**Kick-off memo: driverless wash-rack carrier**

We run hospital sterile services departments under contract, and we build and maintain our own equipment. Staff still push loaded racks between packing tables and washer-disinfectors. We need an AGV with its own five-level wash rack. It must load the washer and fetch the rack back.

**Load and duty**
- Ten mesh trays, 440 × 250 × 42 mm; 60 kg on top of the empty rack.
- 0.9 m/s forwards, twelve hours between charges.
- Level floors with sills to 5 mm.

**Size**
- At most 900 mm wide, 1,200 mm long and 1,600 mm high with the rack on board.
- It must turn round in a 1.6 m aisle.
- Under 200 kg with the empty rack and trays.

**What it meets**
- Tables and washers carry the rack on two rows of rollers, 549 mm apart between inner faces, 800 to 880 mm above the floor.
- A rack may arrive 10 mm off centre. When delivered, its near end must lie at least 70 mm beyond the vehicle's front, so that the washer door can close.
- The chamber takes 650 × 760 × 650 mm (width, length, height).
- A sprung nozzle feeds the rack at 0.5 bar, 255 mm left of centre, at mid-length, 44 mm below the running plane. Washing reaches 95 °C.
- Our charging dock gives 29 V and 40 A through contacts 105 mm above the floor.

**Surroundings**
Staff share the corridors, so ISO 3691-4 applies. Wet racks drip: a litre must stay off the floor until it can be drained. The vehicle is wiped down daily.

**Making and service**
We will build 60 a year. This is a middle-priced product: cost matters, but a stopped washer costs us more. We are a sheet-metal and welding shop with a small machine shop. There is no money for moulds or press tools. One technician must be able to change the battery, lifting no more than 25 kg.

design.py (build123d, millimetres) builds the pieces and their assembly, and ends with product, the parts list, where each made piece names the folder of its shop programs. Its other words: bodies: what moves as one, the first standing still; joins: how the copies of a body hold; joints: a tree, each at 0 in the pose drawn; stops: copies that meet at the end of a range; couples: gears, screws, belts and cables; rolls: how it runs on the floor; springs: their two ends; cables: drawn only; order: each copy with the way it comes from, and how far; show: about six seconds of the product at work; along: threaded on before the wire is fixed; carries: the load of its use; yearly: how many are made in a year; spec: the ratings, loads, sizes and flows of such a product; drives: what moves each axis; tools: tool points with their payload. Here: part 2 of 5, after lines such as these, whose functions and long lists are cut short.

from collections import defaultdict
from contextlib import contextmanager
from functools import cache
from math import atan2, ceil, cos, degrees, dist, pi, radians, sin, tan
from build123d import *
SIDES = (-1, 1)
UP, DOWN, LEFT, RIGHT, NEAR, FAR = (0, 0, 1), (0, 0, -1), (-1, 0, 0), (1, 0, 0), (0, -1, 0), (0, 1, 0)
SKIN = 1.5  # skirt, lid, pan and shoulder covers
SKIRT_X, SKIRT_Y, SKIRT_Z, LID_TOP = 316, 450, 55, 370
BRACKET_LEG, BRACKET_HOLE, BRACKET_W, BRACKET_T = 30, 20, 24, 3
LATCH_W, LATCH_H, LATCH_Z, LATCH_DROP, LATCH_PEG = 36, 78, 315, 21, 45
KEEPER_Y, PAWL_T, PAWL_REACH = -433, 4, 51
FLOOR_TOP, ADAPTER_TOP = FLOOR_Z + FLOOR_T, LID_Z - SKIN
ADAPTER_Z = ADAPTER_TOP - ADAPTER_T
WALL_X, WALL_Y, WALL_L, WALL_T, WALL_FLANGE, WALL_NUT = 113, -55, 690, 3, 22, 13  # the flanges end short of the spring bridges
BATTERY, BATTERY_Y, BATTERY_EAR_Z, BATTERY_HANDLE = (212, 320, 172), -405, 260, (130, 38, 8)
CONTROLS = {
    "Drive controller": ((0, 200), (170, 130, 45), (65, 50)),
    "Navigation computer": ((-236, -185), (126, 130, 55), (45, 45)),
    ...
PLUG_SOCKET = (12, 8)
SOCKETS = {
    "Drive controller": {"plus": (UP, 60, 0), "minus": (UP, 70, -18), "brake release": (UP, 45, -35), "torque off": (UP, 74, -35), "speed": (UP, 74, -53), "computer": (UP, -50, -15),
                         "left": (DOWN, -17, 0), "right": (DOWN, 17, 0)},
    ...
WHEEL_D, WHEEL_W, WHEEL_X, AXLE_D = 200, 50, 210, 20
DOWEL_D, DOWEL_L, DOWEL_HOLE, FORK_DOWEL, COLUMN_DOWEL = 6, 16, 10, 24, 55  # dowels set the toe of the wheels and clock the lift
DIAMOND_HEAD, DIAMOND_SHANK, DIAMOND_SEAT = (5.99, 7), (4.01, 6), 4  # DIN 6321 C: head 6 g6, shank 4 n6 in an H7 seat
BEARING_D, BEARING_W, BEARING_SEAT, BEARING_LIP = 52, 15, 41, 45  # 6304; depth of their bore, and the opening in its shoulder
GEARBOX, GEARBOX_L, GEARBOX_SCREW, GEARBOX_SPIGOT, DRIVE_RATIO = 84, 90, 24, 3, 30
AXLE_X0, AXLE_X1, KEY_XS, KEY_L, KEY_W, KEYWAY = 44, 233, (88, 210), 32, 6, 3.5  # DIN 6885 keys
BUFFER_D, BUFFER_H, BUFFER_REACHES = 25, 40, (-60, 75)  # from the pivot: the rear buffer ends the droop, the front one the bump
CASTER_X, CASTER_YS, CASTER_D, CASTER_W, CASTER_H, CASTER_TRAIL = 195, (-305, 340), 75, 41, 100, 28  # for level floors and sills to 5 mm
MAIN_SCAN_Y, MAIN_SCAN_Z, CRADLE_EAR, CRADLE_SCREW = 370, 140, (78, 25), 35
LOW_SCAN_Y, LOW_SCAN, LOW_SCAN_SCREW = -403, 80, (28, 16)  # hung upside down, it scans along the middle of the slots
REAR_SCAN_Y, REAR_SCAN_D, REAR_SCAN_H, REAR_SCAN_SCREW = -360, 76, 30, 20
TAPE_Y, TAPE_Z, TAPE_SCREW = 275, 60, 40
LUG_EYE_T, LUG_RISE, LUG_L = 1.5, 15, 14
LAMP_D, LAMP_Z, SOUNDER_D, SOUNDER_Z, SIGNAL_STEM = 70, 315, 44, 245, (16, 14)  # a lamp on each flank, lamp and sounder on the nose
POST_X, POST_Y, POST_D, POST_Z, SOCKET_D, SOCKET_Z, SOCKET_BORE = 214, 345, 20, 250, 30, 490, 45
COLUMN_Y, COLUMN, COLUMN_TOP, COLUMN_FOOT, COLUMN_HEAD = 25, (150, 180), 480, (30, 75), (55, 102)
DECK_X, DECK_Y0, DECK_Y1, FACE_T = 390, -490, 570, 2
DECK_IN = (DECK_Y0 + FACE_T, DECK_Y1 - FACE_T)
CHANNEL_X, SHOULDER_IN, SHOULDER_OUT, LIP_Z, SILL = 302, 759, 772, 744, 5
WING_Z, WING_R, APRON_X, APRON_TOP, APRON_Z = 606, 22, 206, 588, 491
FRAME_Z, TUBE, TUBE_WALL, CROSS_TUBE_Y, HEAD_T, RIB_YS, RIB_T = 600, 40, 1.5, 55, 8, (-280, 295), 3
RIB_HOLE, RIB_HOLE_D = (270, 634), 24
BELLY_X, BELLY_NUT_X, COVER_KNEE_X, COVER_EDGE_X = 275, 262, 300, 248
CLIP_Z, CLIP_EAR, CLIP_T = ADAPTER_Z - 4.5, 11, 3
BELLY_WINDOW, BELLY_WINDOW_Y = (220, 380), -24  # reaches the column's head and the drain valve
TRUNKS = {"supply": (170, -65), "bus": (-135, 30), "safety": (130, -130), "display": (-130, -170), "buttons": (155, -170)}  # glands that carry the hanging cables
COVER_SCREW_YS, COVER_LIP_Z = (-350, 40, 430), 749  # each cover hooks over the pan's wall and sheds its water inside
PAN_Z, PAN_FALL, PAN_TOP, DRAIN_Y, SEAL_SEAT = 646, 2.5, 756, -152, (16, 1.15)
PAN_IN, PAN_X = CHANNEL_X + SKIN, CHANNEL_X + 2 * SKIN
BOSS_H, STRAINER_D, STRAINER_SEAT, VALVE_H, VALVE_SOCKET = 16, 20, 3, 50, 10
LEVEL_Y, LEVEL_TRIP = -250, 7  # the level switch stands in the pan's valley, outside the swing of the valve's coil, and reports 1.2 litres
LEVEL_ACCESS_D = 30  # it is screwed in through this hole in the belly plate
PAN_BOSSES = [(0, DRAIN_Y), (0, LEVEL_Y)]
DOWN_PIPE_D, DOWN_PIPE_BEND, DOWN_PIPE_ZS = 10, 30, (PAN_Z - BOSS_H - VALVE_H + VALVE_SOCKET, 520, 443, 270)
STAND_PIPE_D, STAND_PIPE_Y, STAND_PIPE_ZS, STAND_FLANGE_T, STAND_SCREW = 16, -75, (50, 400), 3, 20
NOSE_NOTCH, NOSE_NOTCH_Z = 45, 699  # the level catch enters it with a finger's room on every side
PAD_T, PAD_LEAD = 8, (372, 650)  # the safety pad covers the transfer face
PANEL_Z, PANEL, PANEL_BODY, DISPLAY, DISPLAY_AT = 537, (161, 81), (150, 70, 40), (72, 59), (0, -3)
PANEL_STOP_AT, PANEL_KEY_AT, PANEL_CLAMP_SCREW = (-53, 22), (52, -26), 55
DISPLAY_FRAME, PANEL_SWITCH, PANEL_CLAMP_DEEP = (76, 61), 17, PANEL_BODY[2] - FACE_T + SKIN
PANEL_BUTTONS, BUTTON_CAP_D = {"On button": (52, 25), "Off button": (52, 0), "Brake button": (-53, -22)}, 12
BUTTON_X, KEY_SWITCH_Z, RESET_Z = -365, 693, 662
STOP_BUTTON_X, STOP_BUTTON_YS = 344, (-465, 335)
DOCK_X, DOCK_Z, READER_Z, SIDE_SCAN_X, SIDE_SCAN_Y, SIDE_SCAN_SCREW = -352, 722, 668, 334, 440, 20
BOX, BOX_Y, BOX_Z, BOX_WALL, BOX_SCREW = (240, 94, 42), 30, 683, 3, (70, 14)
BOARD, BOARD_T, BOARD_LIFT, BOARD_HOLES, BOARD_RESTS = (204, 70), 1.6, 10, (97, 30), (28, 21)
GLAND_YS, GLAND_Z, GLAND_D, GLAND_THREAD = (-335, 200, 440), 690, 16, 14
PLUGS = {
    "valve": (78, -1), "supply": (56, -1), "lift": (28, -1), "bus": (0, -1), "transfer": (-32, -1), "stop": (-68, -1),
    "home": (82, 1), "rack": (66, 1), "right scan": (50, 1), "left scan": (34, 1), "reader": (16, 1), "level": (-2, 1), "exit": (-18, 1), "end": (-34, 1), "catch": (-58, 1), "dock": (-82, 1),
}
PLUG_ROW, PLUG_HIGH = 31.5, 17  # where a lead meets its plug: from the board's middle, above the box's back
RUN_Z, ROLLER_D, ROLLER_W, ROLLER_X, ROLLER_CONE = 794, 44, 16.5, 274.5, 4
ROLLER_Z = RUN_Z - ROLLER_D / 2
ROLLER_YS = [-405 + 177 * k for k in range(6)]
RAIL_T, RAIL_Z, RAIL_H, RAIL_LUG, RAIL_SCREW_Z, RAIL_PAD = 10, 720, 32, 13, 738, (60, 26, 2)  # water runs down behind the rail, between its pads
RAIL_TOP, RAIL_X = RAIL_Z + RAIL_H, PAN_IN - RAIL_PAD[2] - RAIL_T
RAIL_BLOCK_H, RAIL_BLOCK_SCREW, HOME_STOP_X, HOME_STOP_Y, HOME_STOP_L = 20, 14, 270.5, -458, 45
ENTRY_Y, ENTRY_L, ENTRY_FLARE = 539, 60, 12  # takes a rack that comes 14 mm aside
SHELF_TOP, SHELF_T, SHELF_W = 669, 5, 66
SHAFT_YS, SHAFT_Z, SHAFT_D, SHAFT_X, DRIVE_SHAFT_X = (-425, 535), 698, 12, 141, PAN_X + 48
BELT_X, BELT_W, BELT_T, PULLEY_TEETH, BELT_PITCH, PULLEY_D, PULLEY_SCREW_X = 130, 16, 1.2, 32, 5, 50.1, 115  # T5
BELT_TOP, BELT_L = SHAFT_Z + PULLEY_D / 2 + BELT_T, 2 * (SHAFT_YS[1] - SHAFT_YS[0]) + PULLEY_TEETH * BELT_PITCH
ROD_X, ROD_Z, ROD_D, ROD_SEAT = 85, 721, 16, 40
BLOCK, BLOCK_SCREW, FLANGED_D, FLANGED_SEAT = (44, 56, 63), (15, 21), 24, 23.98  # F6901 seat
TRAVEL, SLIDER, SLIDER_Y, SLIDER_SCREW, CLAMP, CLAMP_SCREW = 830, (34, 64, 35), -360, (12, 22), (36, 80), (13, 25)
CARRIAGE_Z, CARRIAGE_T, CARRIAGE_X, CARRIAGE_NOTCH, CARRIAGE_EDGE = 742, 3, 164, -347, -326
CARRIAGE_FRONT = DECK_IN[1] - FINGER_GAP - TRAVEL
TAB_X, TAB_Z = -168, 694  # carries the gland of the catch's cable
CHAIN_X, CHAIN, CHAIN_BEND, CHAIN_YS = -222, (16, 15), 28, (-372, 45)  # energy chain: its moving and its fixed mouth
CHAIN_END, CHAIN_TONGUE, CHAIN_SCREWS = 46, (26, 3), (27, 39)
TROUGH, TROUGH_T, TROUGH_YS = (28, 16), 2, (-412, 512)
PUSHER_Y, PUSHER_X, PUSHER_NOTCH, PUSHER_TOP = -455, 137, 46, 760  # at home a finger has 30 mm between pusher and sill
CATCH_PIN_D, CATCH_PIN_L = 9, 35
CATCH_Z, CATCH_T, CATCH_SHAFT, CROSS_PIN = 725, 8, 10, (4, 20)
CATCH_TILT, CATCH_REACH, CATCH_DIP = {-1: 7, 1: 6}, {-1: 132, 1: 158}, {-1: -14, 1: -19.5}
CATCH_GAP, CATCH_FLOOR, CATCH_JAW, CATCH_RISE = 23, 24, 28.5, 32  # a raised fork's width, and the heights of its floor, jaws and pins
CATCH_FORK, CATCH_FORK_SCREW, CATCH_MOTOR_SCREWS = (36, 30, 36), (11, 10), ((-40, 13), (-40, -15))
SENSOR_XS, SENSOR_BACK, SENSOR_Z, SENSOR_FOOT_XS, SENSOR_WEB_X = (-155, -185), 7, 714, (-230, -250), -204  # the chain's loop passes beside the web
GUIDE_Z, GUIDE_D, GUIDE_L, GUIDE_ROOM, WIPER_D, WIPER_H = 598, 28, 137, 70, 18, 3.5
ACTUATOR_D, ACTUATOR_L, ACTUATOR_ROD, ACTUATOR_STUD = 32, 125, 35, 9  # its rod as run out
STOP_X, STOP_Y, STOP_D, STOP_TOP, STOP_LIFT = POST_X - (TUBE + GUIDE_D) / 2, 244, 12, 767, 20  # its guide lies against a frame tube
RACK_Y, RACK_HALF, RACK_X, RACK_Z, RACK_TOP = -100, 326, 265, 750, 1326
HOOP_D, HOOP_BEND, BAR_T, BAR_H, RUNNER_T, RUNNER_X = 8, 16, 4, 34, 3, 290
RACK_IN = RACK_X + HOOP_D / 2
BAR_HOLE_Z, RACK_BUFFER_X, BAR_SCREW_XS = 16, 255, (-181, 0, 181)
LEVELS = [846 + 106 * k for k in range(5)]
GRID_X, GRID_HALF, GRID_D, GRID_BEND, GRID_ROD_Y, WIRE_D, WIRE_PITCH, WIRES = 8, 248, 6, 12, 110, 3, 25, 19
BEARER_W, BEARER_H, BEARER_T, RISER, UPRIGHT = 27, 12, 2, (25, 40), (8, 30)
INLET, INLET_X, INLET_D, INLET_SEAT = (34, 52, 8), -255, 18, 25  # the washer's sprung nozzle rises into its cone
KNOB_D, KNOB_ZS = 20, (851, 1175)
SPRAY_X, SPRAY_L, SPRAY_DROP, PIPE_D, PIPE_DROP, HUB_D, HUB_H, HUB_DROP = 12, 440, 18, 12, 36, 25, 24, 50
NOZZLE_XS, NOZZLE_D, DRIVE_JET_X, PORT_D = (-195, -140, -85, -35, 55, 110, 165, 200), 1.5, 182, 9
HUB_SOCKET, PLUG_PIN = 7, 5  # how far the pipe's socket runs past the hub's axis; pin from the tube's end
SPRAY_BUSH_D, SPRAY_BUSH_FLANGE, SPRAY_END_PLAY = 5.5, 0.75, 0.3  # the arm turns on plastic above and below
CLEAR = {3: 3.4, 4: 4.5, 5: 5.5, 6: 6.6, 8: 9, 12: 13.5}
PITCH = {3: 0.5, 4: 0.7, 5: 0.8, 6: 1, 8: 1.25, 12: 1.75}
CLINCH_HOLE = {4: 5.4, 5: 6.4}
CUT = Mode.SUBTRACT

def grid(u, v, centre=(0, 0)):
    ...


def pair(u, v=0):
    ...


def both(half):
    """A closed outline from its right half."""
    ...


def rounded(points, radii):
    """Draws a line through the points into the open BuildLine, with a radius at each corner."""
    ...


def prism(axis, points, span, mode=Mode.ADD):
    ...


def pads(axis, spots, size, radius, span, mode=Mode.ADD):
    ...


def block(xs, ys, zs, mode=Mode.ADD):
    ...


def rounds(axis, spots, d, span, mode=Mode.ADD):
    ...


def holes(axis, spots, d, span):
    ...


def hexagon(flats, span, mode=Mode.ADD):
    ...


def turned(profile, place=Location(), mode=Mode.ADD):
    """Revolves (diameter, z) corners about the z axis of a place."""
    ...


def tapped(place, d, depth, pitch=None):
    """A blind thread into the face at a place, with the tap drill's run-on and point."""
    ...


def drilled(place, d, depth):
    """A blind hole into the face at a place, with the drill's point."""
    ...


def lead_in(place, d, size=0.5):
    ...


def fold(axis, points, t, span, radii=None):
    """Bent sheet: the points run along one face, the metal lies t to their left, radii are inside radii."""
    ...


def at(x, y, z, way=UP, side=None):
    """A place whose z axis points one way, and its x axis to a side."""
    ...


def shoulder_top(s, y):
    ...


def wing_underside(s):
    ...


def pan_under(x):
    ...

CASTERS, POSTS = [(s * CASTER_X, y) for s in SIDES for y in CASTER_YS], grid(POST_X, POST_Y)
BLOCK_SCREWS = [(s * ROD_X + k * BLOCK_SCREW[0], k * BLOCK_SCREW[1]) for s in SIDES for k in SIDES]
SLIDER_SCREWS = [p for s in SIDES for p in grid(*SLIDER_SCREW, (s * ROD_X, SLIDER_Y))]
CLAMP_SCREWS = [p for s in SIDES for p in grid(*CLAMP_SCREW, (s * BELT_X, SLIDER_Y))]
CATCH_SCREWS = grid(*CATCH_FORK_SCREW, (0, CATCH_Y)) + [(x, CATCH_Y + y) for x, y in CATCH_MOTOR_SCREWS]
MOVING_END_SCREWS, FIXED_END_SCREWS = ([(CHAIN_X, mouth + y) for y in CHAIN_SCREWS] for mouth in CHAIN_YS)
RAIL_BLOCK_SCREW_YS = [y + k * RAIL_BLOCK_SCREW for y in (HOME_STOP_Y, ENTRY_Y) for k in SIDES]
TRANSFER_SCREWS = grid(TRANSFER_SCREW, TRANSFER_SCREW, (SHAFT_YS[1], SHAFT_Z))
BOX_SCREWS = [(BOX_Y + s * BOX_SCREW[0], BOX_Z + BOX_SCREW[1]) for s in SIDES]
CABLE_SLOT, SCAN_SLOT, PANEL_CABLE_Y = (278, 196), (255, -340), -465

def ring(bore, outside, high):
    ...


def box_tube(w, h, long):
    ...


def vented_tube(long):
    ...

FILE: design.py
@cache
def make_cross_tube():
    return vented_tube(2 * POST_X - TUBE)


@cache
def make_head_plate():
    with BuildPart() as plate:
        pads("z", [(0, 0)], (COLUMN[0], 2 * COLUMN_HEAD[1] + 26), 10, (0, HEAD_T))
        pads("z", [(0, 0)], (90, 60), 12, (0, HEAD_T), CUT)
        holes("z", grid(*COLUMN_HEAD), 8, (0, HEAD_T))
    return plate.part


@cache
def make_pan_rib():
    inner, outer, top, low = POST_X - TUBE / 2, POST_X + TUBE / 2, FRAME_Z + TUBE, FRAME_Z + 8
    with BuildPart() as rib:
        prism("z", both([(inner, low), (inner, top), (outer, top), (outer, low), (PAN_X, low + 12, 10), (PAN_X + 18, 650, 10), (PAN_X + 18, 712, 6),
                         (PAN_X, 712), (PAN_X, pan_under(PAN_X)), (0, pan_under(0))]), (0, RIB_T))
        pads("z", [(x, 628) for x in (-130, 0, 130)], (70, 20), 8, (0, RIB_T), CUT)
        holes("z", [(s * RIB_HOLE[0], RIB_HOLE[1]) for s in SIDES], RIB_HOLE_D, (0, RIB_T))
    return rib.part


@cache
def make_drip_pan():
    fall, left, right = radians(PAN_FALL), (-PAN_X, -PAN_IN), (PAN_IN, PAN_X)
    with BuildPart() as pan:
        fold("y", both([(-PAN_X, PAN_TOP), (-PAN_X, pan_under(PAN_X)), (0, pan_under(0))]), SKIN, DECK_IN)
        holes("x", [(y, RAIL_SCREW_Z) for y in ROLLER_YS], CLINCH_HOLE[5], (-PAN_X, PAN_X))
        holes("x", TRANSFER_SCREWS, CLEAR[4], right)
        holes("x", [(SHAFT_YS[1], SHAFT_Z)], SHAFT_D + 2, right)
        holes("x", BOX_SCREWS, CLEAR[4], left)
        holes("x", [(y, GLAND_Z) for y in GLAND_YS], GLAND_D + 0.2, left)
        holes("z", PAN_BOSSES, 24.2, (PAN_Z - 3, PAN_Z + 2))
        holes(Plane(at(STOP_X, STOP_Y, pan_under(STOP_X), (-sin(fall), 0, cos(fall)))), [(0, 0)], GUIDE_D + 0.4, (-1, 3))
    return pan.part


def face_half(lip):
    wing = [(DECK_X, WING_Z, WING_R), (DECK_X, SHOULDER_OUT, 3), (CHANNEL_X, SHOULDER_IN, 2), (CHANNEL_X, lip)]
    return [(APRON_X, APRON_TOP), *wing]


@cache
def make_panel_face():
    through, hem = (0, FACE_T), 8
    with BuildPart() as face:
        prism("y", both([(APRON_X, APRON_Z + hem), *face_half(LIP_Z - SILL)]), through)
        fold("x", [(0, APRON_Z + hem), (0, APRON_Z), (20, APRON_Z)], FACE_T, (-APRON_X, APRON_X))
        pads("y", [(0, PANEL_Z)], (PANEL_BODY[0] + 1, PANEL_BODY[1] + 1), 4, through, CUT)
        holes("y", [(BUTTON_X, KEY_SWITCH_Z), (BUTTON_X, RESET_Z)], 16.2, through)
    return face.part


TRANSFER_OUTLINE = both([*face_half(LIP_Z), (NOSE_NOTCH, LIP_Z, 2), (NOSE_NOTCH, NOSE_NOTCH_Z, 4)])


@cache
def make_transfer_face():
    through = (0, FACE_T)
    with BuildPart() as face:
        prism("y", TRANSFER_OUTLINE, through)
        holes("y", [PAD_LEAD], 12, through)
        holes("y", [(s * ROD_X, ROD_Z) for s in SIDES], 8, through)  # the key reaches the belt tensioners here
        holes("y", [(DOCK_X, DOCK_Z), (DOCK_X, READER_Z)], 12.2, through)
    return face.part


@cache
def make_sill_strip():
    with BuildPart() as strip:
        block((SKIN - CHANNEL_X, CHANNEL_X - SKIN), (0, SILL), (0, SILL))
    return strip.part


@cache
def make_belly_plate():
    through = (0, SKIN)
    with BuildPart() as belly:
        block((-BELLY_X, BELLY_X), DECK_IN, through)
        pads("z", [(0, BELLY_WINDOW_Y)], BELLY_WINDOW, 6, through, CUT)
        holes("z", [(STOP_X, STOP_Y)], GUIDE_D + 8, through)
        holes("z", [(0, LEVEL_Y)], LEVEL_ACCESS_D, through)
        holes("z", TRUNKS.values(), GLAND_D + 0.2, through)
        holes("z", POSTS, SOCKET_D + 12, through)
        holes("z", [(s * BELLY_NUT_X, y) for s in SIDES for y in COVER_SCREW_YS], CLEAR[5], through)
        pads("z", [(0, PANEL_CABLE_Y)], (60, 20), 8, through, CUT)
    return belly.part


def shoulder_cover(s):
    section = [(CHANNEL_X, COVER_LIP_Z), (CHANNEL_X, SHOULDER_IN), (DECK_X, SHOULDER_OUT), (DECK_X, WING_Z), (COVER_KNEE_X, FRAME_Z), (COVER_EDGE_X, FRAME_Z)]
    with BuildPart() as cover:
        fold("y", [(s * x, z) for x, z in section], -s * SKIN, (DECK_IN[0] + 0.5, DECK_IN[1] - 0.5), [SKIN, SKIN, WING_R - SKIN, SKIN])
        holes("z", [(s * BELLY_NUT_X, y) for y in COVER_SCREW_YS], CLINCH_HOLE[4], (FRAME_Z, FRAME_Z + SKIN))
        for y in STOP_BUTTON_YS:
            holes(shoulder_top(s, y), [(0, 0)], 16.2, (-2, 1))
        holes(wing_underside(s), [(k * SIDE_SCAN_SCREW, 0) for k in SIDES], CLEAR[4], (-2, 1))
        holes(wing_underside(s), [(0, 0)], 12, (-2, 1))
    return cover.part


@cache
def make_left_shoulder():
    return shoulder_cover(-1)


@cache
def make_right_shoulder():
    return shoulder_cover(1)


@cache
def make_panel_clamp():
    """Screwed solid to the panel's back; the foam gasket under the panel's bezel takes up the tolerance of its legs."""
    x, deep = PANEL_BODY[0] / 2 + 6, PANEL_CLAMP_DEEP
    with BuildPart() as clamp:
        fold("z", both([(x, 0), (x, deep)]), SKIN, (-15, 15))
        holes("y", [(s * PANEL_CLAMP_SCREW, 0) for s in SIDES], CLEAR[4], (deep - SKIN, deep))
    return clamp.part


@cache
def make_drain_boss():
    seat, floor = STRAINER_D + 0.5, BOSS_H - STRAINER_SEAT
    with BuildPart() as boss:
        turned([(SEAL_SEAT[0], 0), (23, 0), (24, 0.5), (24, BOSS_H), (seat, BOSS_H), (seat, floor), (12, floor), (12, SEAL_SEAT[1]), SEAL_SEAT])
    return boss.part


DOWN_PIPE_PATH = list(zip((DRAIN_Y, DRAIN_Y, STAND_PIPE_Y, STAND_PIPE_Y), DOWN_PIPE_ZS))


@cache
def make_down_pipe():
    return bent_wire(DOWN_PIPE_PATH, DOWN_PIPE_D, DOWN_PIPE_BEND, wall=1)


@cache
def make_stand_pipe():
    return ring(STAND_PIPE_D - 2, STAND_PIPE_D, STAND_PIPE_ZS[1] - STAND_PIPE_ZS[0])


@cache
def make_pipe_flange():
    through = (-STAND_FLANGE_T, 0)
    with BuildPart() as flange:
        pads("z", [(0, 0)], (2 * STAND_SCREW + 14, STAND_PIPE_D + 10), 6, through)
        holes("z", [(0, 0)], STAND_PIPE_D + 0.2, through)
        holes("z", [(s * STAND_SCREW, 0) for s in SIDES], CLEAR[4], through)
    return flange.part


@cache
def make_deck_board():
    with BuildPart() as board:
        pads("z", [(0, 0)], BOARD, 2, (0, BOARD_T))
        holes("z", grid(*BOARD_HOLES), 3.2, (0, BOARD_T))
    return board.part


# Rollers and transfer drive
@cache
def make_roller_rail():
    top, peak, ends = RAIL_TOP, ROLLER_Z + RAIL_LUG, (DECK_IN[0] + 6, DECK_IN[1] - 6)
    lugs = [p for y in ROLLER_YS[::-1] for p in ((y + 24, top, 5), (y + 11, peak, 9), (y - 11, peak, 9), (y - 24, top, 5))]
    with BuildPart() as rail:
        prism("z", [(ends[0], top, 2), (ends[0], RAIL_Z, 2), (ends[1], RAIL_Z, 2), (ends[1], top, 2), *lugs], (0, RAIL_T))
        holes("z", [(y, ROLLER_Z) for y in ROLLER_YS], 6, (0, RAIL_T))
        holes("z", [(y, RAIL_SCREW_Z) for y in ROLLER_YS], 6.5, (0, RAIL_T))
        for y in RAIL_BLOCK_SCREW_YS:
            drilled(at(y, top, RAIL_T / 2, FAR), 4 - PITCH[4], 12 + 4 * PITCH[4])
            holes("y", [(y, RAIL_T / 2)], 4, (top - 12, top))
    return rail.part


@cache
def make_rail_pad():
    long, high, thick = RAIL_PAD
    with BuildPart() as pad:
        pads("z", [(0, high / 2)], (long, high), 4, (0, thick))
        holes("z", [(0, RAIL_SCREW_Z - RAIL_Z)], CLEAR[6], (0, thick))
    return pad.part


@cache
def make_home_stop():
    """The end of the rack's runner meets it, so that braking doesn't load the catch."""
    through = (-RAIL_BLOCK_H / 2, RAIL_BLOCK_H / 2)
    with BuildPart() as stop:
        block((HOME_STOP_X - RAIL_X, RAIL_T), (-HOME_STOP_L / 2, HOME_STOP_L / 2), through)
        holes("z", [(RAIL_T / 2, k * RAIL_BLOCK_SCREW) for k in SIDES], CLEAR[4], through)
    return stop.part


@cache
def make_entry_guide():
    """Funnels the runner of an incoming rack between the rollers."""
    through, end, throat = (-RAIL_BLOCK_H / 2, RAIL_BLOCK_H / 2), ENTRY_L / 2, ROLLER_X - RAIL_X
    with BuildPart() as guide:
        prism("z", [(RAIL_T, -end), (RAIL_T, end), (throat + ENTRY_FLARE, end, 2), (throat, 8 - end), (throat, -end, 2)], through)
        holes("z", [(RAIL_T / 2, k * RAIL_BLOCK_SCREW) for k in SIDES], CLEAR[4], through)
    return guide.part


@cache
def make_support_roller():
    """Its coned nose guides the runner sideways, and stands proud of the axle's head."""
    d, w = ROLLER_D, ROLLER_W
    with BuildPart() as roller:
        turned([(8.2, 0), (d - 2, 0), (d, 1), (d, w - ROLLER_CONE), (20, w), (14, w), (14, 9.2), (8.2, 9.2)])
    return roller.part


@cache
def make_drive_shelf():
    with BuildPart() as shelf:
        pads("z", [(0, 0)], (2 * PAN_IN, SHELF_W), 1, (-SHELF_T, 0))
        holes("z", BLOCK_SCREWS + [(x, -SENSOR_BACK) for x in SENSOR_FOOT_XS], 5, (-SHELF_T, 0))
    return shelf.part


@cache
def make_end_block():
    (w, long, high), shaft, rod = BLOCK, SHAFT_Z - SHELF_TOP, ROD_Z - SHELF_TOP
    with BuildPart() as end:
        block((-w / 2, w / 2), (-long / 2, long / 2), (0, high))
        holes("x", [(0, shaft)], FLANGED_SEAT, (-w / 2, w / 2))
        for way in (LEFT, RIGHT):
            lead_in(at(way[0] * w / 2, 0, shaft, way), FLANGED_SEAT, 0.3)
        holes("y", [(0, rod)], ROD_D + 0.1, (long / 2 - ROD_SEAT, long / 2))
        lead_in(at(0, long / 2, rod, FAR), ROD_D + 0.1)
        holes("y", [(0, rod)], 6, (-long / 2, 0))
        holes("z", [(k * BLOCK_SCREW[0], k * BLOCK_SCREW[1]) for k in SIDES], 8, (0, high))  # wide, to let the idler's blocks slide for belt tension
    return end.part


def cross_shaft(end, flats):
    r = SHAFT_D / 2
    with BuildPart() as shaft:
        turned([(0, -SHAFT_X), (SHAFT_D - 2, -SHAFT_X), (SHAFT_D, 1 - SHAFT_X), (SHAFT_D, end - 1), (SHAFT_D - 2, end), (0, end)])
        for span in flats:
            block((r - 1, r), (-r, r), span, CUT)
    return shaft.part


PULLEY_FLATS = [(s * PULLEY_SCREW_X - 4, s * PULLEY_SCREW_X + 4) for s in SIDES]
GEARBOX_FLAT = (PAN_X + 12, DRIVE_SHAFT_X)


@cache
def make_idler_shaft():
    return cross_shaft(SHAFT_X, PULLEY_FLATS)


@cache
def make_drive_shaft():
    return cross_shaft(DRIVE_SHAFT_X, [*PULLEY_FLATS, GEARBOX_FLAT])


@cache
def make_carriage_slider():
    w, long, high = SLIDER
    with BuildPart() as slider:
        block((-w / 2, w / 2), (-long / 2, long / 2), (-high, 0))
        holes("y", [(0, ROD_Z - CARRIAGE_Z)], ROD_D + 0.3, (-long / 2, long / 2))
        lead_in(at(0, -long / 2, ROD_Z - CARRIAGE_Z, NEAR), ROD_D + 0.3)
        for x, y in grid(*SLIDER_SCREW):
            tapped(at(x, y, 0), 4, 10)
    return slider.part


@cache
def make_belt_block():
    with BuildPart() as clamp:
        pads("z", [(0, 0)], CLAMP, 3, (BELT_TOP - CARRIAGE_Z, 0))
        holes("z", grid(*CLAMP_SCREW), CLEAR[4], (BELT_TOP - CARRIAGE_Z, 0))
    return clamp.part


@cache
def make_carriage_plate():
    through, root = (0, CARRIAGE_T), PUSHER_Y + 9
    with BuildPart() as plate:
        prism("z", both([(PUSHER_NOTCH, CARRIAGE_NOTCH, 8), (PUSHER_NOTCH, root), (CARRIAGE_X, root, 3), (CARRIAGE_X, CARRIAGE_EDGE, 8), (70, CARRIAGE_FRONT, 8)]), through)
        for s in SIDES:
            fold("x", [(PUSHER_Y, PUSHER_TOP - CARRIAGE_Z), (PUSHER_Y, 0), (root, 0)], CARRIAGE_T, (s * PUSHER_NOTCH, s * PUSHER_X))
        prism("z", [(-60, CARRIAGE_NOTCH), (-60, CARRIAGE_FRONT), (-CARRIAGE_X, CARRIAGE_FRONT, 3), (-CARRIAGE_X, CARRIAGE_NOTCH)], through)  # flag for the end switch
        block((CHAIN_X - 10, -CARRIAGE_X), (CARRIAGE_EDGE - CHAIN_TONGUE[0], CARRIAGE_EDGE), through)  # arm for the energy chain
        fold("y", [(-CARRIAGE_X, 0), (TAB_X, 0), (TAB_X, TAB_Z - 14 - CARRIAGE_Z)], -CARRIAGE_T, (CHAIN_YS[0] - 15, CHAIN_YS[0] + 15))
        holes("x", [(CHAIN_YS[0], TAB_Z - CARRIAGE_Z)], GLAND_D + 0.2, (TAB_X - CARRIAGE_T, TAB_X))
        holes("z", SLIDER_SCREWS + CLAMP_SCREWS + CATCH_SCREWS, CLEAR[4], through)
        holes("z", MOVING_END_SCREWS, CLINCH_HOLE[4], through)
    return plate.part


@cache
def make_chain_trough():
    (w, high), through = TROUGH, (0, TROUGH_T)
    with BuildPart() as trough:
        fold("y", both([(-w / 2, high), (-w / 2, 0)]), TROUGH_T, TROUGH_YS)
        holes("z", [(0, y) for _, y in FIXED_END_SCREWS], CLINCH_HOLE[4], through)
        holes("z", [(0, y) for y in range(-300, 451, 150)], 8, through)  # drain holes
    return trough.part


def on_lever(reach, height, tilt):
    """The place on the level lever of a point that is given with the lever tilted."""
    a = radians(tilt)
    return reach * cos(a) + height * sin(a), height * cos(a) - reach * sin(a)


# The pins lead the rack's bar in, and stand back a little: the jaws take its load, low down
CATCH_PINS = [(e * u, v) for e in SIDES for k in SIDES for u, v in [on_lever(CATCH_REACH[e] + e * k * (CATCH_GAP + CATCH_PIN_D + 1) / 2, CATCH_RISE, CATCH_TILT[e])]]


def catch_arm(e):
    """The outline of the rear or front arm, from under the pivot out round its fork and back."""
    inner, outer = CATCH_REACH[e] - CATCH_GAP / 2, CATCH_REACH[e] + CATCH_GAP / 2
    raised, lowered = lambda u, v: on_lever(u, v, CATCH_TILT[e]), lambda u: on_lever(u, CATCH_DIP[e], -CATCH_TILT[-e])
    underside = [(8, -12), lowered(inner - 15), (*lowered(outer + 6.5), 2)]
    fork = [raised(outer + 9, CATCH_JAW), raised(outer, CATCH_JAW), (*raised(outer, CATCH_FLOOR), 1), (*raised(inner, CATCH_FLOOR), 1), raised(inner, CATCH_JAW), raised(inner - 10, CATCH_JAW)]
    return [(e * u, *rest) for u, *rest in (*underside, *fork, (inner - 18, 10, 4))]


@cache
def make_catch_lever():
    through = (-CATCH_T / 2, CATCH_T / 2)
    with BuildPart() as lever:
        prism("x", catch_arm(1) + catch_arm(-1)[::-1], through)
        holes("x", CATCH_PINS, CATCH_PIN_D, through)
        holes("x", [(0, 0)], CATCH_SHAFT, through)
        holes("z", [(0, 0)], CROSS_PIN[0], (-12, 10))
    return lever.part


def rod(d, long):
    with BuildPart() as part:
        Cylinder(d / 2, long)
    return part.part


@cache
def make_catch_pin():
    return rod(CATCH_PIN_D, CATCH_PIN_L)


@cache
def make_catch_bearing():
    (w, long, high), slot = CATCH_FORK, CATCH_T / 2 + 0.5
    with BuildPart() as bearing:
        prism("y", both([(w / 2, -high), (w / 2, 0), (slot, 0), (slot, 3 - high, 4.2)]), (-long / 2, long / 2))
        holes("x", [(0, CATCH_Z - CARRIAGE_Z)], CATCH_SHAFT + 0.2, (-w / 2, w / 2))
        for x, y in grid(*CATCH_FORK_SCREW):
            tapped(at(x, y, 0), 4, 10)
    return bearing.part


@cache
def make_sensor_bracket():
    high, web = SENSOR_Z - SHELF_TOP, SENSOR_WEB_X
    with BuildPart() as bracket:
        fold("y", [(SENSOR_FOOT_XS[1] - 10, 0), (web, 0), (web, high - 2), (SENSOR_XS[0] + 11, high - 2)], 2, (-14, 14))
        holes("z", [(x, 0) for x in SENSOR_FOOT_XS], CLEAR[5], (0, 2))
        holes("z", [(x, 0) for x in SENSOR_XS], 12.2, (high - 2, high))
    return bracket.part


# Rack stop
@cache
def make_stop_guide():
    bore, seat = STOP_D + 0.2, GUIDE_L - WIPER_H
    with BuildPart() as guide:
        turned([(20, 0), (GUIDE_D, 0), (GUIDE_D, GUIDE_L - 1), (GUIDE_D - 2, GUIDE_L), (WIPER_D, GUIDE_L), (WIPER_D, seat), (bore, seat), (bore, GUIDE_ROOM), (18.5, GUIDE_ROOM), (18.5, 13), (20, 13)])
    return guide.part


@cache
def make_stop_pin():
    top = STOP_TOP - GUIDE_Z - ACTUATOR_ROD
    with BuildPart() as pin:
        turned([(0, 0), (STOP_D - 1, 0), (STOP_D, 0.5), (STOP_D, top - 5), (STOP_D - 5, top), (0, top)])
        tapped(at(0, 0, 0, DOWN), 6, 11)
    return pin.part


# Wash rack
RACK_END = RACK_HALF + HOOP_D / 2 + BAR_T


@cache
def make_rack_runner():
    with BuildPart() as runner:
        fold("y", [(0, 0), (0, RUN_Z + RUNNER_T - RACK_Z), (RUNNER_X - RACK_IN, RUN_Z + RUNNER_T - RACK_Z)], -RUNNER_T, (-RACK_END, RACK_END))
    return runner.part


@cache
def make_rack_bar():
    through = (-BAR_T / 2, BAR_T / 2)
    with BuildPart() as bar:
        block((-RACK_IN, RACK_IN), through, (0, BAR_H))
        holes("y", [(x, BAR_HOLE_Z) for x in BAR_SCREW_XS], CLEAR[4], through)
        holes("y", [(s * RACK_BUFFER_X, BAR_HOLE_Z) for s in SIDES], 4, through)
    return bar.part


@cache
def make_code_strip():
    """The hole code on it tells the washer which rack it has."""
    with BuildPart() as strip:
        prism("y", both([(33, -3.5, 1), (33, -8), (200, -8, 2), (200, 18, 2)]), (0, BAR_T))
        holes("y", [(x, 0) for x in BAR_SCREW_XS], 4, (0, BAR_T))
        holes("y", [(x, 8) for x in (-120, -90, -30, 60, 120)], 8, (0, BAR_T))
    return strip.part


@cache
def make_rack_buffer():
    with BuildPart() as buffer:
        turned([(CLEAR[4], 0), (25, 0), (25, 6), (21, 8), (10, 8), (10, 5), (CLEAR[4], 5)])
    return buffer.part


def bent_wire(points, d, radius, wall=None):
    with BuildPart() as wire:
        with BuildLine() as path:
            rounded(points, [radius] * len(points))
        with BuildSketch(Plane((*points[0], 0), z_dir=Vector(*points[1]) - Vector(*points[0]))):
            Circle(d / 2)
            if wall:
                Circle(d / 2 - wall, mode=CUT)
        sweep(path=path.wire())
    return wire.part


HOOP_PATH = both([(RACK_HALF, 0), (RACK_HALF, RACK_TOP - HOOP_D / 2 - RACK_Z)])
GRID_PATH = both([(0.25, -RACK_HALF), (GRID_HALF, -RACK_HALF), (GRID_HALF, RACK_HALF)])


@cache
def make_side_hoop():
    return bent_wire(HOOP_PATH, HOOP_D, HOOP_BEND)


@cache
def make_top_rail():
    return rod(GRID_D, 2 * RACK_X - HOOP_D)


@cache
def make_shelf_frame():
    return bent_wire(GRID_PATH, GRID_D, GRID_BEND)


@cache
def make_shelf_rod():
    return rod(GRID_D, 2 * GRID_HALF - GRID_D)


@cache
def make_shelf_wire():
    return rod(WIRE_D, 2 * RACK_HALF + GRID_D)


BEARER_SPAN = (-RACK_HALF - HOOP_D / 2, RACK_HALF + HOOP_D / 2)


@cache
def make_left_bearer():
    """Its leg hangs on the inner edge, so that it runs on past the notch for the riser."""
    with BuildPart() as bearer:
        fold("y", [(0, 0), (-BEARER_W - BEARER_T, 0), (-BEARER_W - BEARER_T, -BEARER_H)], BEARER_T, BEARER_SPAN)
        block((HOOP_D - RISER[0], 0), (-RISER[1] / 2 - 0.1, RISER[1] / 2 + 0.1), (-BEARER_T, 0), CUT)
    return bearer.part


@cache
def make_right_bearer():
    with BuildPart() as bearer:
        fold("y", [(0, -BEARER_H), (0, 0), (-BEARER_W, 0)], BEARER_T, BEARER_SPAN)
    return bearer.part


RISER_Z = RACK_Z + INLET[2]
RISER_L = RACK_TOP - HOOP_D - SKIN - RISER_Z


@cache
def make_water_riser():
    with BuildPart() as riser:
        add(box_tube(*RISER, RISER_L))
        holes("x", [(0, z - PIPE_DROP - RISER_Z - RISER_L / 2) for z in LEVELS[1:]], PIPE_D + 0.1, (0, RISER[0] / 2))
    return riser.part


@cache
def make_water_inlet():
    (w, long, thick), cone = INLET, (INLET_SEAT - INLET_D) / 2
    with BuildPart() as inlet:
        pads("z", [(w / 2 - RACK_IN - INLET_X, 0)], (w, long), 2, (0, thick))
        turned([(0, 0), (INLET_SEAT, 0), (INLET_D, cone), (INLET_D, thick), (0, thick)], mode=CUT)
    return inlet.part


@cache
def make_riser_cap():
    with BuildPart() as cap:
        pads("z", [(0, 0)], RISER, 3, (0, SKIN))
    return cap.part

@cache
def make_rack_upright():
    with BuildPart() as upright:
        pads("z", [(0, 0)], UPRIGHT, 0, (0, RACK_TOP - HOOP_D - RACK_Z))
        holes("x", [(0, z - RACK_Z) for z in KNOB_ZS], 6, (-UPRIGHT[0] / 2, UPRIGHT[0] / 2))
    return upright.part


PIPE_X = (RISER[0] - RACK_IN - 4, SPRAY_X + HUB_SOCKET - 0.5)


def pipe(long):
    with BuildPart() as part:
        rounds("z", [(0, 0)], PIPE_D, (-long / 2, long / 2))
        holes("z", [(0, 0)], PIPE_D - 2, (-long / 2, long / 2))
    return part.part


@cache
def make_feed_pipe():
    """The spray bolt passes through its port and pins the hub to it."""
    port = [(0, SPRAY_X - sum(PIPE_X) / 2)]
    with BuildPart() as feed:
        add(pipe(PIPE_X[1] - PIPE_X[0]))
        holes("x", port, PORT_D, (0, PIPE_D / 2))
        holes("x", port, 4.1, (-PIPE_D / 2, 0))
    return feed.part


SPRAY_HUB = [(4, 0), (HUB_D - 2, 0), (HUB_D, 1), (HUB_D, HUB_H), (12.3, HUB_H), (12.3, HUB_H - 8), (4, HUB_H - 8)]


@cache
def make_spray_hub():
    d = PIPE_D + 0.1
    with BuildPart() as hub:
        turned(SPRAY_HUB)
        turned([(0, HUB_D / 2), (d, HUB_D / 2), (d, -HUB_SOCKET), (0, -HUB_SOCKET - 0.3 * d)], at(0, 0, HUB_DROP - PIPE_DROP, LEFT), CUT)
    return hub.part


SPRAY_BOSS = [(PORT_D, -11.5), (11, -11.5), (12, -11), (12, -8), (22, -8), (22, 8), (SPRAY_BUSH_D, 8), (SPRAY_BUSH_D, 5), (PORT_D, 5)]


@cache
def make_spray_boss():
    with BuildPart() as boss:
        turned(SPRAY_BOSS)
        holes("x", [(0, 0)], PIPE_D + 0.1, (-11, 11))
    return boss.part


@cache
def make_spray_tube():
    with BuildPart() as tube:
        add(pipe(SPRAY_L))
        holes("x", [(0, z) for z in NOZZLE_XS], NOZZLE_D, (-PIPE_D / 2, PIPE_D / 2))
        holes("x", [(0, s * (SPRAY_L / 2 - PLUG_PIN)) for s in SIDES], 2, (-PIPE_D / 2, PIPE_D / 2))
        for s in SIDES:  # these two jets turn the arm
            holes("y", [(0, s * DRIVE_JET_X)], NOZZLE_D, (0, s * PIPE_D / 2))
        holes("x", [(0, 0)], SPRAY_BUSH_D + 0.5, (0, PIPE_D / 2))
        holes("x", [(0, 0)], PORT_D, (-PIPE_D / 2, 0))
    return tube.part


@cache
def make_spray_plug():
    with BuildPart() as plug:
        turned([(0, -11), (8.8, -11), (9.8, -10.5), (9.8, 0), (14, 0), (14, 6), (8, 12), (0, 12)])
        holes("x", [(0, -PLUG_PIN)], 2.1, (-5, 5))
    return plug.part


# Standard parts
@cache
def make_cap_screw(d, long):
    head = {4: 7, 5: 8.5, 6: 10, 8: 13, 12: 18}[d]
    with BuildPart() as screw:
        turned([(0, -long), (d - 1, -long), (d, 0.5 - long), (d, 0), (head, 0), (head, 0.9 * d), (0.9 * head, d), (0, d)])
        hexagon({4: 3, 5: 4, 6: 5, 8: 6, 12: 10}[d], (0.45 * d, d), CUT)
    return screw.part


@cache
def make_button_screw(d, long):
    head, high = 1.9 * d, 0.55 * d
    with BuildPart() as screw:
        turned([(0, -long), (d - 1, -long), (d, 0.5 - long), (d, 0), (head, 0), (head, 0.15 * high), (0.9 * head, 0.4 * high), (0.8 * d, high), (0, high)])
        hexagon(0.6 * d, (0.3 * high, high), CUT)
    return screw.part


@cache
def make_countersunk_screw(long):
    with BuildPart() as screw:
        turned([(0, -long), (4, -long), (5, 0.5 - long), (5, -3.1), (11.2, 0), (0, 0)])
        hexagon(3, (-2, 0), CUT)
    return screw.part


@cache
def make_set_screw(d, long):
    with BuildPart() as screw:
        turned([(0, -long), (d - 1.2, -long), (d, 0.6 - long), (d, 0), (0, 0)])
        hexagon(d / 2, (-0.39 * long, 0), CUT)
    return screw.part


@cache
def make_board_screw():
    with BuildPart() as screw:
        turned([(0, -9.5), (0.6, -9.5), (2.9, -7.2), (2.9, 0), (5.5, 0), (5.5, 1.4), (3.6, 2.4), (0, 2.4)])
    return screw.part


@cache
def make_shoulder_screw():
    with BuildPart() as screw:
        turned([(0, -11), (5, -11), (6, -10.5), (6, 0), (8, 0), (8, 10), (13, 10), (13, 15.5), (0, 15.5)])
        hexagon(4, (12, 15.5), CUT)
    return screw.part


@cache
def make_nut(d, flats, high):
    with BuildPart() as nut:
        hexagon(flats, (0, high))
        turned([(d, 0), (flats, 0), (1.16 * flats, 0.12 * high), (1.16 * flats, 0.88 * high), (flats, high), (d, high)], mode=Mode.INTERSECT)
    return nut.part


@cache
def make_washer(bore, outside, thick):
    return ring(bore, outside, thick)


@cache
def make_clinch_nut(d):
    body = {4: 7.9, 5: 8.7}[d]
    with BuildPart() as nut:
        turned([(d, -0.9), (CLINCH_HOLE[d], -0.9), (CLINCH_HOLE[d], 0), (body, 0), (body, 2), (d, 2)])
    return nut.part


@cache
def make_weld_pin():
    with BuildPart() as pin:
        rounds("z", [(0, 0)], 4, (0, 8))
    return pin.part


@cache
def make_dowel(d, long):
    with BuildPart() as dowel:
        turned([(0, 0), (0.8 * d, 0), (d, d / 10), (d, long - d / 10), (0.8 * d, long), (0, long)])
    return dowel.part


@cache
def make_diamond_pin():
    (head, high), (shank, long) = DIAMOND_HEAD, DIAMOND_SHANK
    with BuildPart() as pin:
        turned([(0, -long), (shank - 0.6, -long), (shank, 1 - long), (shank, 0), (head, 0), (head, high - 2), (head - 1, high), (0, high)])
        for s in SIDES:
            prism("z", [(0, -5.5), (s * 2.4, 0), (0, 5.5), (s * head, 0)], (0, high), CUT)
    return pin.part


@cache
def make_grooved_pin():
    with BuildPart() as pin:
        turned([(0, 0), (5, 0), (6.1, 0.6), (6.1, 6), (6, 6), (6, 15.4), (5, 16), (0, 16)])
    return pin.part


@cache
def make_spring_pin(d, long):
    return ring(0.6 * d, d + 0.05, long)


@cache
def make_spray_bush():
    seat, foot = SPRAY_BUSH_D + 0.05, SPRAY_BUSH_FLANGE - 3
    with BuildPart() as bush:
        turned([(4.1, foot), (seat, foot), (seat, 0), (9.5, 0), (9.5, SPRAY_BUSH_FLANGE), (4.1, SPRAY_BUSH_FLANGE)])
    return bush.part


@cache
def make_ball_knob():
    with BuildPart() as knob:
        with Locations((0, 0, 0.4 * KNOB_D)):
            Sphere(KNOB_D / 2)
        split(bisect_by=Plane.XY)
        rounds("z", [(0, 0)], 6, (-7.5, 0))
    return knob.part


@cache
def make_cable_lug(barrel):
    with BuildPart() as lug:
        rounds("z", [(0, 0)], 16, (0, LUG_EYE_T))
        block((-4.5, 4.5), (0, LUG_RISE), (0, LUG_EYE_T))
        rounds("z", [(0, LUG_RISE)], barrel, (0, LUG_L))
        holes("z", [(0, 0)], 8.4, (0, LUG_EYE_T))
    return lug.part


@cache
def make_drain_strainer():
    with BuildPart() as strainer:
        turned([(12, 0), (STRAINER_D, 0), (STRAINER_D, 1), (14, 1), (14, 15), (0, 15), (0, 14), (12, 14)])
        with Locations((0, 0, 7)), PolarLocations(6.5, 10):
            Box(3, 1.5, 11, mode=CUT)
    return strainer.part


@cache
def make_chain_bracket():
    (w, high), (tongue, thick) = CHAIN, CHAIN_TONGUE
    with BuildPart() as end:
        block((-w / 2, w / 2), (0, CHAIN_END), (0, thick))
        block((-w / 2, w / 2), (0, CHAIN_END - tongue), (0, high))
        block((thick - w / 2, w / 2 - thick), (0, CHAIN_END), (thick, high - thick), CUT)
        holes("z", [(0, y) for y in CHAIN_SCREWS], CLEAR[4], (0, thick))
    return end.part


@cache
def make_magnet():
    with BuildPart() as magnet:
        rounds("z", [(0, 0)], 6, (0, 3))
    return magnet.part


@cache
def make_drain_seal():
    with BuildPart() as seal:
        Torus(6.75, 0.75)
    return seal.part


@cache
def make_key():
    with BuildPart() as key:
        with BuildSketch():
            SlotOverall(KEY_L, KEY_W)
        extrude(amount=KEY_W)
    return key.part


@cache
def make_axle_bearing(inner):
    return ring(AXLE_D, 30, BEARING_W) if inner else ring(30.6, BEARING_D, BEARING_W)


@cache
def make_shaft_bearing(inner):
    if inner:
        return ring(SHAFT_D, 16.4, 6)
    with BuildPart() as outer:
        turned([(17, 0), (FLANGED_D, 0), (FLANGED_D, 4.5), (26.5, 4.5), (26.5, 6), (17, 6)])
    return outer.part


@cache
def make_cable_gland():
    with BuildPart() as gland:
        turned([(0, -GLAND_THREAD), (GLAND_D, -GLAND_THREAD), (GLAND_D, 5.5), (21, 5.5), (21, 20), (GLAND_D, 25), (0, 25)])
        hexagon(22, (0, 3.5))
        holes("z", [(0, 0)], 6.5, (-GLAND_THREAD, 25))
    return gland.part


@cache
def make_cable_clip():
    r = ADAPTER_Z - CLIP_Z
    with BuildPart() as clip:
        rounds("y", [(0, 0)], 2 * r, (-5, 5))
        block((0, CLIP_EAR + 5), (-5, 5), (r - CLIP_T, r))
        holes("y", [(0, 0)], 6, (-5, 5))
        holes("z", [(CLIP_EAR, 0)], CLEAR[4], (r - CLIP_T, r))
    return clip.part


@cache
def make_grommet():
    d = RIB_HOLE_D
    with BuildPart() as grommet:
        turned([(16, -2), (d + 4, -2), (d + 4, 0), (d, 0), (d, RIB_T), (d + 4, RIB_T), (d + 4, RIB_T + 2), (16, RIB_T + 2)])
    return grommet.part


# Bought units
def keyed_bore(span):
    holes("z", [(0, 0)], AXLE_D + 0.04, span)
    block((0, AXLE_D / 2 + 2.8), (-KEY_W / 2, KEY_W / 2), span, CUT)


@cache
def make_drive_wheel():
    with BuildPart() as wheel:
        turned([(0, 0), (48, 0), (48, 17), (140, 17), (140, 0), (WHEEL_D, 0, 12), (WHEEL_D, WHEEL_W, 12), (140, WHEEL_W), (140, 33), (48, 33), (48, WHEEL_W), (0, WHEEL_W)])
        keyed_bore((0, WHEEL_W))
    return wheel.part


@cache
def make_wheel_gearmotor():
    with BuildPart() as unit:
        pads("z", [(0, 0)], (GEARBOX, GEARBOX), 12, (-GEARBOX_L, 0))
        for d, span in ((72, (-138, -GEARBOX / 2)), (60, (-141, -138)), (66, (-175, -141)), (50, (-200, -175))):  # motor, neck, brake, encoder
            rounds("x", [(0, -50)], d, span)
        rounds("z", [(0, 0)], BEARING_D - 0.04, (0, GEARBOX_SPIGOT))
        holes("z", [(0, 0)], 27.4, (-GEARBOX_L, 0))
        holes("z", [(0, 0)], BEARING_LIP, (-1, GEARBOX_SPIGOT))
        holes("z", grid(GEARBOX_SCREW, GEARBOX_SCREW), 6, (-14, 0))
    return unit.part


@cache
def make_wheel_gear_output():
    with BuildPart() as sleeve:
        rounds("z", [(0, 0)], 27, (-GEARBOX_L - 2, GEARBOX_SPIGOT))
        keyed_bore((-GEARBOX_L - 2, GEARBOX_SPIGOT))
    return sleeve.part


@cache
def make_swing_buffer():
    with BuildPart() as buffer:
        turned([(0, 7), (6, 7), (6, 0), (BUFFER_D, 0), (BUFFER_D, -BUFFER_H), (0, -BUFFER_H)])
    return buffer.part


@cache
def make_caster_head():
    with BuildPart() as head:
        turned([(0, 18), (12, 18), (12, 0), (48, 0), (48, -10), (0, -10)])
    return head.part


@cache
def make_caster_fork():
    axle, w = CASTER_D / 2 - CASTER_H, CASTER_W / 2 + 1
    with BuildPart() as fork:
        rounds("z", [(0, 0)], 56, (-16, -10))
        for s in SIDES:
            prism("x", [(-14, -16), (14, -16), (CASTER_TRAIL + 13, axle - 10, 8), (CASTER_TRAIL - 10, axle - 10, 6)], (s * w, s * (w + 2.5)))
        rounds("x", [(CASTER_TRAIL, axle)], 8, (-w - 4, w + 4))
    return fork.part


@cache
def make_caster_wheel():
    w = CASTER_W / 2
    with BuildPart() as wheel:
        turned([(8.2, -w), (CASTER_D, -w, 8), (CASTER_D, w, 8), (8.2, w)])
    return wheel.part


BATTERY_EAR_X = WALL_X + WALL_T + BRACKET_HOLE


@cache
def make_battery_pack():
    (w, long, high), ear = BATTERY, BATTERY_EAR_Z - FLOOR_TOP
    with BuildPart() as pack:
        pads("y", [(0, 6 + high / 2)], (w, high), 6, (0, long))
        for s in SIDES:
            block((s * (w / 2 - 18), s * (w / 2 - 6)), (0, long), (0, 6))  # skids
        pads("y", [(0, ear)], (2 * BATTERY_EAR_X + 22, 30), 4, (0, BRACKET_T))
        holes("y", [(s * BATTERY_EAR_X, ear) for s in SIDES], CLEAR[5], (0, BRACKET_T))
        block((35, 75), (-24, 0), (10, 34))  # keyed power plug
        fold("z", both([(-BATTERY_HANDLE[0] / 2, 0), (-BATTERY_HANDLE[0] / 2, -BATTERY_HANDLE[1])]), BATTERY_HANDLE[2], (ear - 8, ear + 8))  # handle to draw it out
        pads("z", [(0, long / 2)], (110, 80), 10, (high - 30, high + 6), CUT)  # sunk handle to carry it
        rounds("x", [(long / 2, high)], 12, (-56, 56))
    return pack.part


def socket_face(name, which):
    """Where a socket stands on its control unit."""
    (w, long, high), (way, a, b) = CONTROLS[name][1], SOCKETS[name][which]
    return Plane(at(*((a, b, high * (way == UP)) if way[2] else (way[0] * w / 2, a, b) if way[0] else (a, way[1] * long / 2, b)), way))


@cache
def make_control_unit(name):
    (_, (w, long, high), (u, v)), (size, proud) = CONTROLS[name], PLUG_SOCKET
    with BuildPart() as unit:
        pads("z", [(0, 0)], (w, long), 4, (0, high))
        if w > 100:
            pads("z", [(x, 0) for x in range(-24, 25, 12)], (6, long - 40), 0, (high - 8, high), CUT)  # cooling fins
        for which in SOCKETS[name]:  # socket and plug in one, with the key's groove
            pads(socket_face(name, which), [(0, 0)], (size, size), 1, (0, proud))
            pads(socket_face(name, which), [(0, size / 2)], (3, 2), 0, (0, proud), CUT)
        holes("z", [(s * u, s * v) for s in SIDES], 4, (0, 10))
    return unit.part


@cache
def make_safety_scanner():
    with BuildPart() as scanner:
        pads("z", [(0, 0)], (100, 100), 10, (0, 36))
        turned([(0, 36), (72, 36), (86, 70), (86, 80), (0, 80)])
        holes("z", [(s * CRADLE_SCREW, 0) for s in SIDES], 5, (0, 10))
    return scanner.part


@cache
def make_low_scanner():
    with BuildPart() as scanner:
        pads("z", [(0, 0)], (LOW_SCAN, LOW_SCAN), 6, (-48, 0))
        turned([(0, -48), (72, -48), (66, -95, 3), (0, -95)])
        holes("z", grid(*LOW_SCAN_SCREW), 4, (-10, 0))
    return scanner.part


@cache
def make_rear_scanner():
    d, h = REAR_SCAN_D, REAR_SCAN_H
    with BuildPart() as scanner:
        turned([(0, 0), (d - 10, 0), (d - 2, 10), (d, h, 4), (d - 30, h), (0, h)])
        pads("z", [(0, 0)], (d + 6, 10), 3, (0, 5))  # feet
        holes("z", [(s * REAR_SCAN_SCREW, 0) for s in SIDES], 4, (0, 10))
    return scanner.part


@cache
def make_side_scanner():
    with BuildPart() as scanner:
        pads("y", [(0, 30)], (60, 60), 6, (-36, 14))
        turned([(0, 0), (58, 0), (48, 36), (0, 36)], at(0, 14, 30, FAR))
        holes("z", [(k * SIDE_SCAN_SCREW, 0) for k in SIDES], 4, (0, 10))
    return scanner.part


@cache
def make_tape_sensor():
    with BuildPart() as sensor:
        pads("z", [(0, 0)], (165, 35), 4, (-25, 0))
        holes("z", [(s * TAPE_SCREW, 0) for s in SIDES], 4, (-10, 0))
    return sensor.part


@cache
def make_antenna():
    with BuildPart() as antenna:
        turned([(0, -12), (12, -12), (12, 0), (54, 0), (50, 20, 8), (0, 20)])
    return antenna.part


@cache
def make_signal_lamp():
    d, long = SIGNAL_STEM
    with BuildPart() as lamp:
        turned([(0, -long), (d, -long), (d, 0), (LAMP_D, 0), (LAMP_D - 2, 8, 5), (0, 8)])
    return lamp.part


@cache
def make_warning_sounder():
    d, long = SIGNAL_STEM
    with BuildPart() as sounder:
        turned([(0, -long), (d, -long), (d, 0), (SOUNDER_D, 0), (SOUNDER_D, 12, 3), (0, 12)])
        holes("z", [(0, 0), *grid(6, 6)], 4, (9, 12))  # sound outlets
    return sounder.part


@cache
def make_safety_pad():
    through = (0, PAD_T)
    with BuildPart() as pad:
        prism("y", TRANSFER_OUTLINE, through)
        holes("y", pair(ROD_X, ROD_Z), 8, through)
        holes("y", [(DOCK_X, DOCK_Z), (DOCK_X, READER_Z)], 28, through)
    return pad.part


@cache
def make_latch_housing():
    with BuildPart() as housing:
        pads("z", [(0, -LATCH_DROP)], (LATCH_W, LATCH_H), 5, (0, 3))
        rounds("z", [(0, 0)], 24, (3, 5))  # bezel
        pads("z", [(s * 8.5, -32) for s in SIDES], (2.5, 54), 1, (3, 4.5))  # ribs beside the lever
        holes("z", [(0, -LATCH_DROP - LATCH_H / 2 - 4)], 12, (0, 3))  # finger notch
        rounds("z", [(0, 0)], 16, (-14, 0))
        rounds("z", [(0, -LATCH_PEG)], 6, (-3, 0))
        holes("z", [(0, 0)], 10.2, (-14, 5))
    return housing.part


@cache
def make_latch_lever():
    seat = -SKIRT_Y - KEEPER_Y
    with BuildPart() as lever:
        rounds("z", [(0, 0)], 16, (5, 8))
        pads("z", [(0, -26)], (13, 64), 2, (5, 11))
        rounds("z", [(0, 0)], 10, (seat, 5))
        pads("z", [(0, 0)], (7, 7), 0.5, (seat - PAWL_T, seat))
        holes("z", [(0, 0)], 4, (seat - PAWL_T, seat + 8))
    return lever.part


@cache
def make_lift_column():
    high = COLUMN_TOP - FLOOR_TOP
    with BuildPart() as column:
        pads("z", [(0, 0)], COLUMN, 12, (0, high))
        pads("z", [(0, 0)], (COLUMN[0] - 12, COLUMN[1] - 12), 8, (60, high), CUT)
        holes("z", grid(*COLUMN_FOOT), 8, (0, 18))
        holes("z", [(s * COLUMN_DOWEL, 0) for s in SIDES], DOWEL_D + 0.1, (0, DOWEL_HOLE))
    return column.part


@cache
def make_lift_ram():
    with BuildPart() as ram:
        pads("z", [(0, 0)], (COLUMN[0] - 12.4, COLUMN[1] - 12.4), 8, (FLOOR_TOP + 60 - FRAME_Z + HEAD_T, -6))
        pads("z", [(0, 0)], (COLUMN[0], 2 * COLUMN_HEAD[1] + 22), 10, (-6, 0))
        holes("z", grid(*COLUMN_HEAD), CLEAR[8], (-6, 0))
    return ram.part


@cache
def make_operator_panel():
    with BuildPart() as panel:
        pads("z", [(0, 0)], PANEL, 8, (0, 2))  # bezel and its squeezed gasket in one
        pads("z", [(0, 0)], PANEL_BODY[:2], 4, (-PANEL_BODY[2], 0))
        pads("z", [DISPLAY_AT], DISPLAY, 0, (0, 2), CUT)
        pads("z", list(PANEL_BUTTONS.values()), (16, 16), 2, (0, 2), CUT)
        holes("z", [PANEL_STOP_AT, PANEL_KEY_AT], 12, (0, 2))
        pads("z", [DISPLAY_AT], DISPLAY_FRAME, 0, (-3, 0), CUT)
        pads("z", [*PANEL_BUTTONS.values(), PANEL_STOP_AT, PANEL_KEY_AT], (PANEL_SWITCH, PANEL_SWITCH), 2, (-3, 0), CUT)
        holes("z", [(s * PANEL_CLAMP_SCREW, 0) for s in SIDES], 4, (-PANEL_BODY[2], 10 - PANEL_BODY[2]))
    return panel.part


@cache
def make_panel_display():
    with BuildPart() as display:
        pads("z", [(0, 0)], DISPLAY, 0, (0, 1.8))
        pads("z", [(0, 0)], DISPLAY_FRAME, 0, (-3, 0))
    return display.part


def switch_foot():
    pads("z", [(0, 0)], (PANEL_SWITCH, PANEL_SWITCH), 2, (-3, 0))


@cache
def make_button_bezel():
    with BuildPart() as bezel:
        switch_foot()
        pads("z", [(0, 0)], (16, 16), 2, (0, 3.5))
        holes("z", [(0, 0)], BUTTON_CAP_D, (0, 3.5))
        holes("z", [(0, 0)], BUTTON_CAP_D + 2, (-3, 0))
    return bezel.part


@cache
def make_panel_button():
    with BuildPart() as button:
        turned([(0, -3), (BUTTON_CAP_D + 2, -3), (BUTTON_CAP_D + 2, 0), (BUTTON_CAP_D, 0), (BUTTON_CAP_D, 4.5, 0.8), (0, 4.5)])
    return button.part


@cache
def make_panel_stop():
    with BuildPart() as stop:
        switch_foot()
        turned([(0, 0), (12, 0), (12, 2), (18, 2), (18, 10), (24, 14), (24, 20, 3), (0, 20)])
    return stop.part


@cache
def make_panel_key():
    with BuildPart() as key:
        switch_foot()
        turned([(0, 0), (12, 0), (12, 5), (9, 5), (9, 3), (5, 3), (5, 5), (0, 5)])
    return key.part


@cache
def make_stop_collar():
    with BuildPart() as collar:
        turned([(0, -32), (15, -32), (15, -12), (16, -12), (16, 0), (22, 0), (22, 4), (17, 5), (17, 11), (0, 11)])
    return collar.part


@cache
def make_stop_mushroom():
    with BuildPart() as mushroom:
        turned([(0, 11), (16, 11), (25, 19), (25, 23, 2), (0, 24)])
    return mushroom.part


@cache
def make_metal_switch(keyed):
    with BuildPart() as switch:
        turned([(0, -30), (16, -30), (16, 0), (22, 0), (22, 1.5), (19, 3), (15, 3), (15, 1), (13, 1), (13, 3), (0, 3)])
        block((-1, 1), (-4.5, 4.5), (0, 3), CUT) if keyed else holes("z", [(0, 0)], 6, (2, 3))
    return switch.part


@cache
def make_barrel_sensor():
    with BuildPart() as sensor:
        turned([(0, -50), (10, -50), (12, -48), (12, 0), (0, 0)])
    return sensor.part


def entry_slots(mode):
    """The entries are open to the rim, so that a lead is laid in with its plug on; tongues on the lid close them."""
    for edge in SIDES:
        wall, us = sorted((edge * (BOX[1] / 2 - BOX_WALL), edge * BOX[1] / 2)), [u for u, side in PLUGS.values() if side == edge]
        pads("y", [(u, (PLUG_HIGH + BOX[2]) / 2) for u in us], (7, BOX[2] - PLUG_HIGH), 0, wall, mode)
        holes("y", [(u, PLUG_HIGH) for u in us], 8, wall)
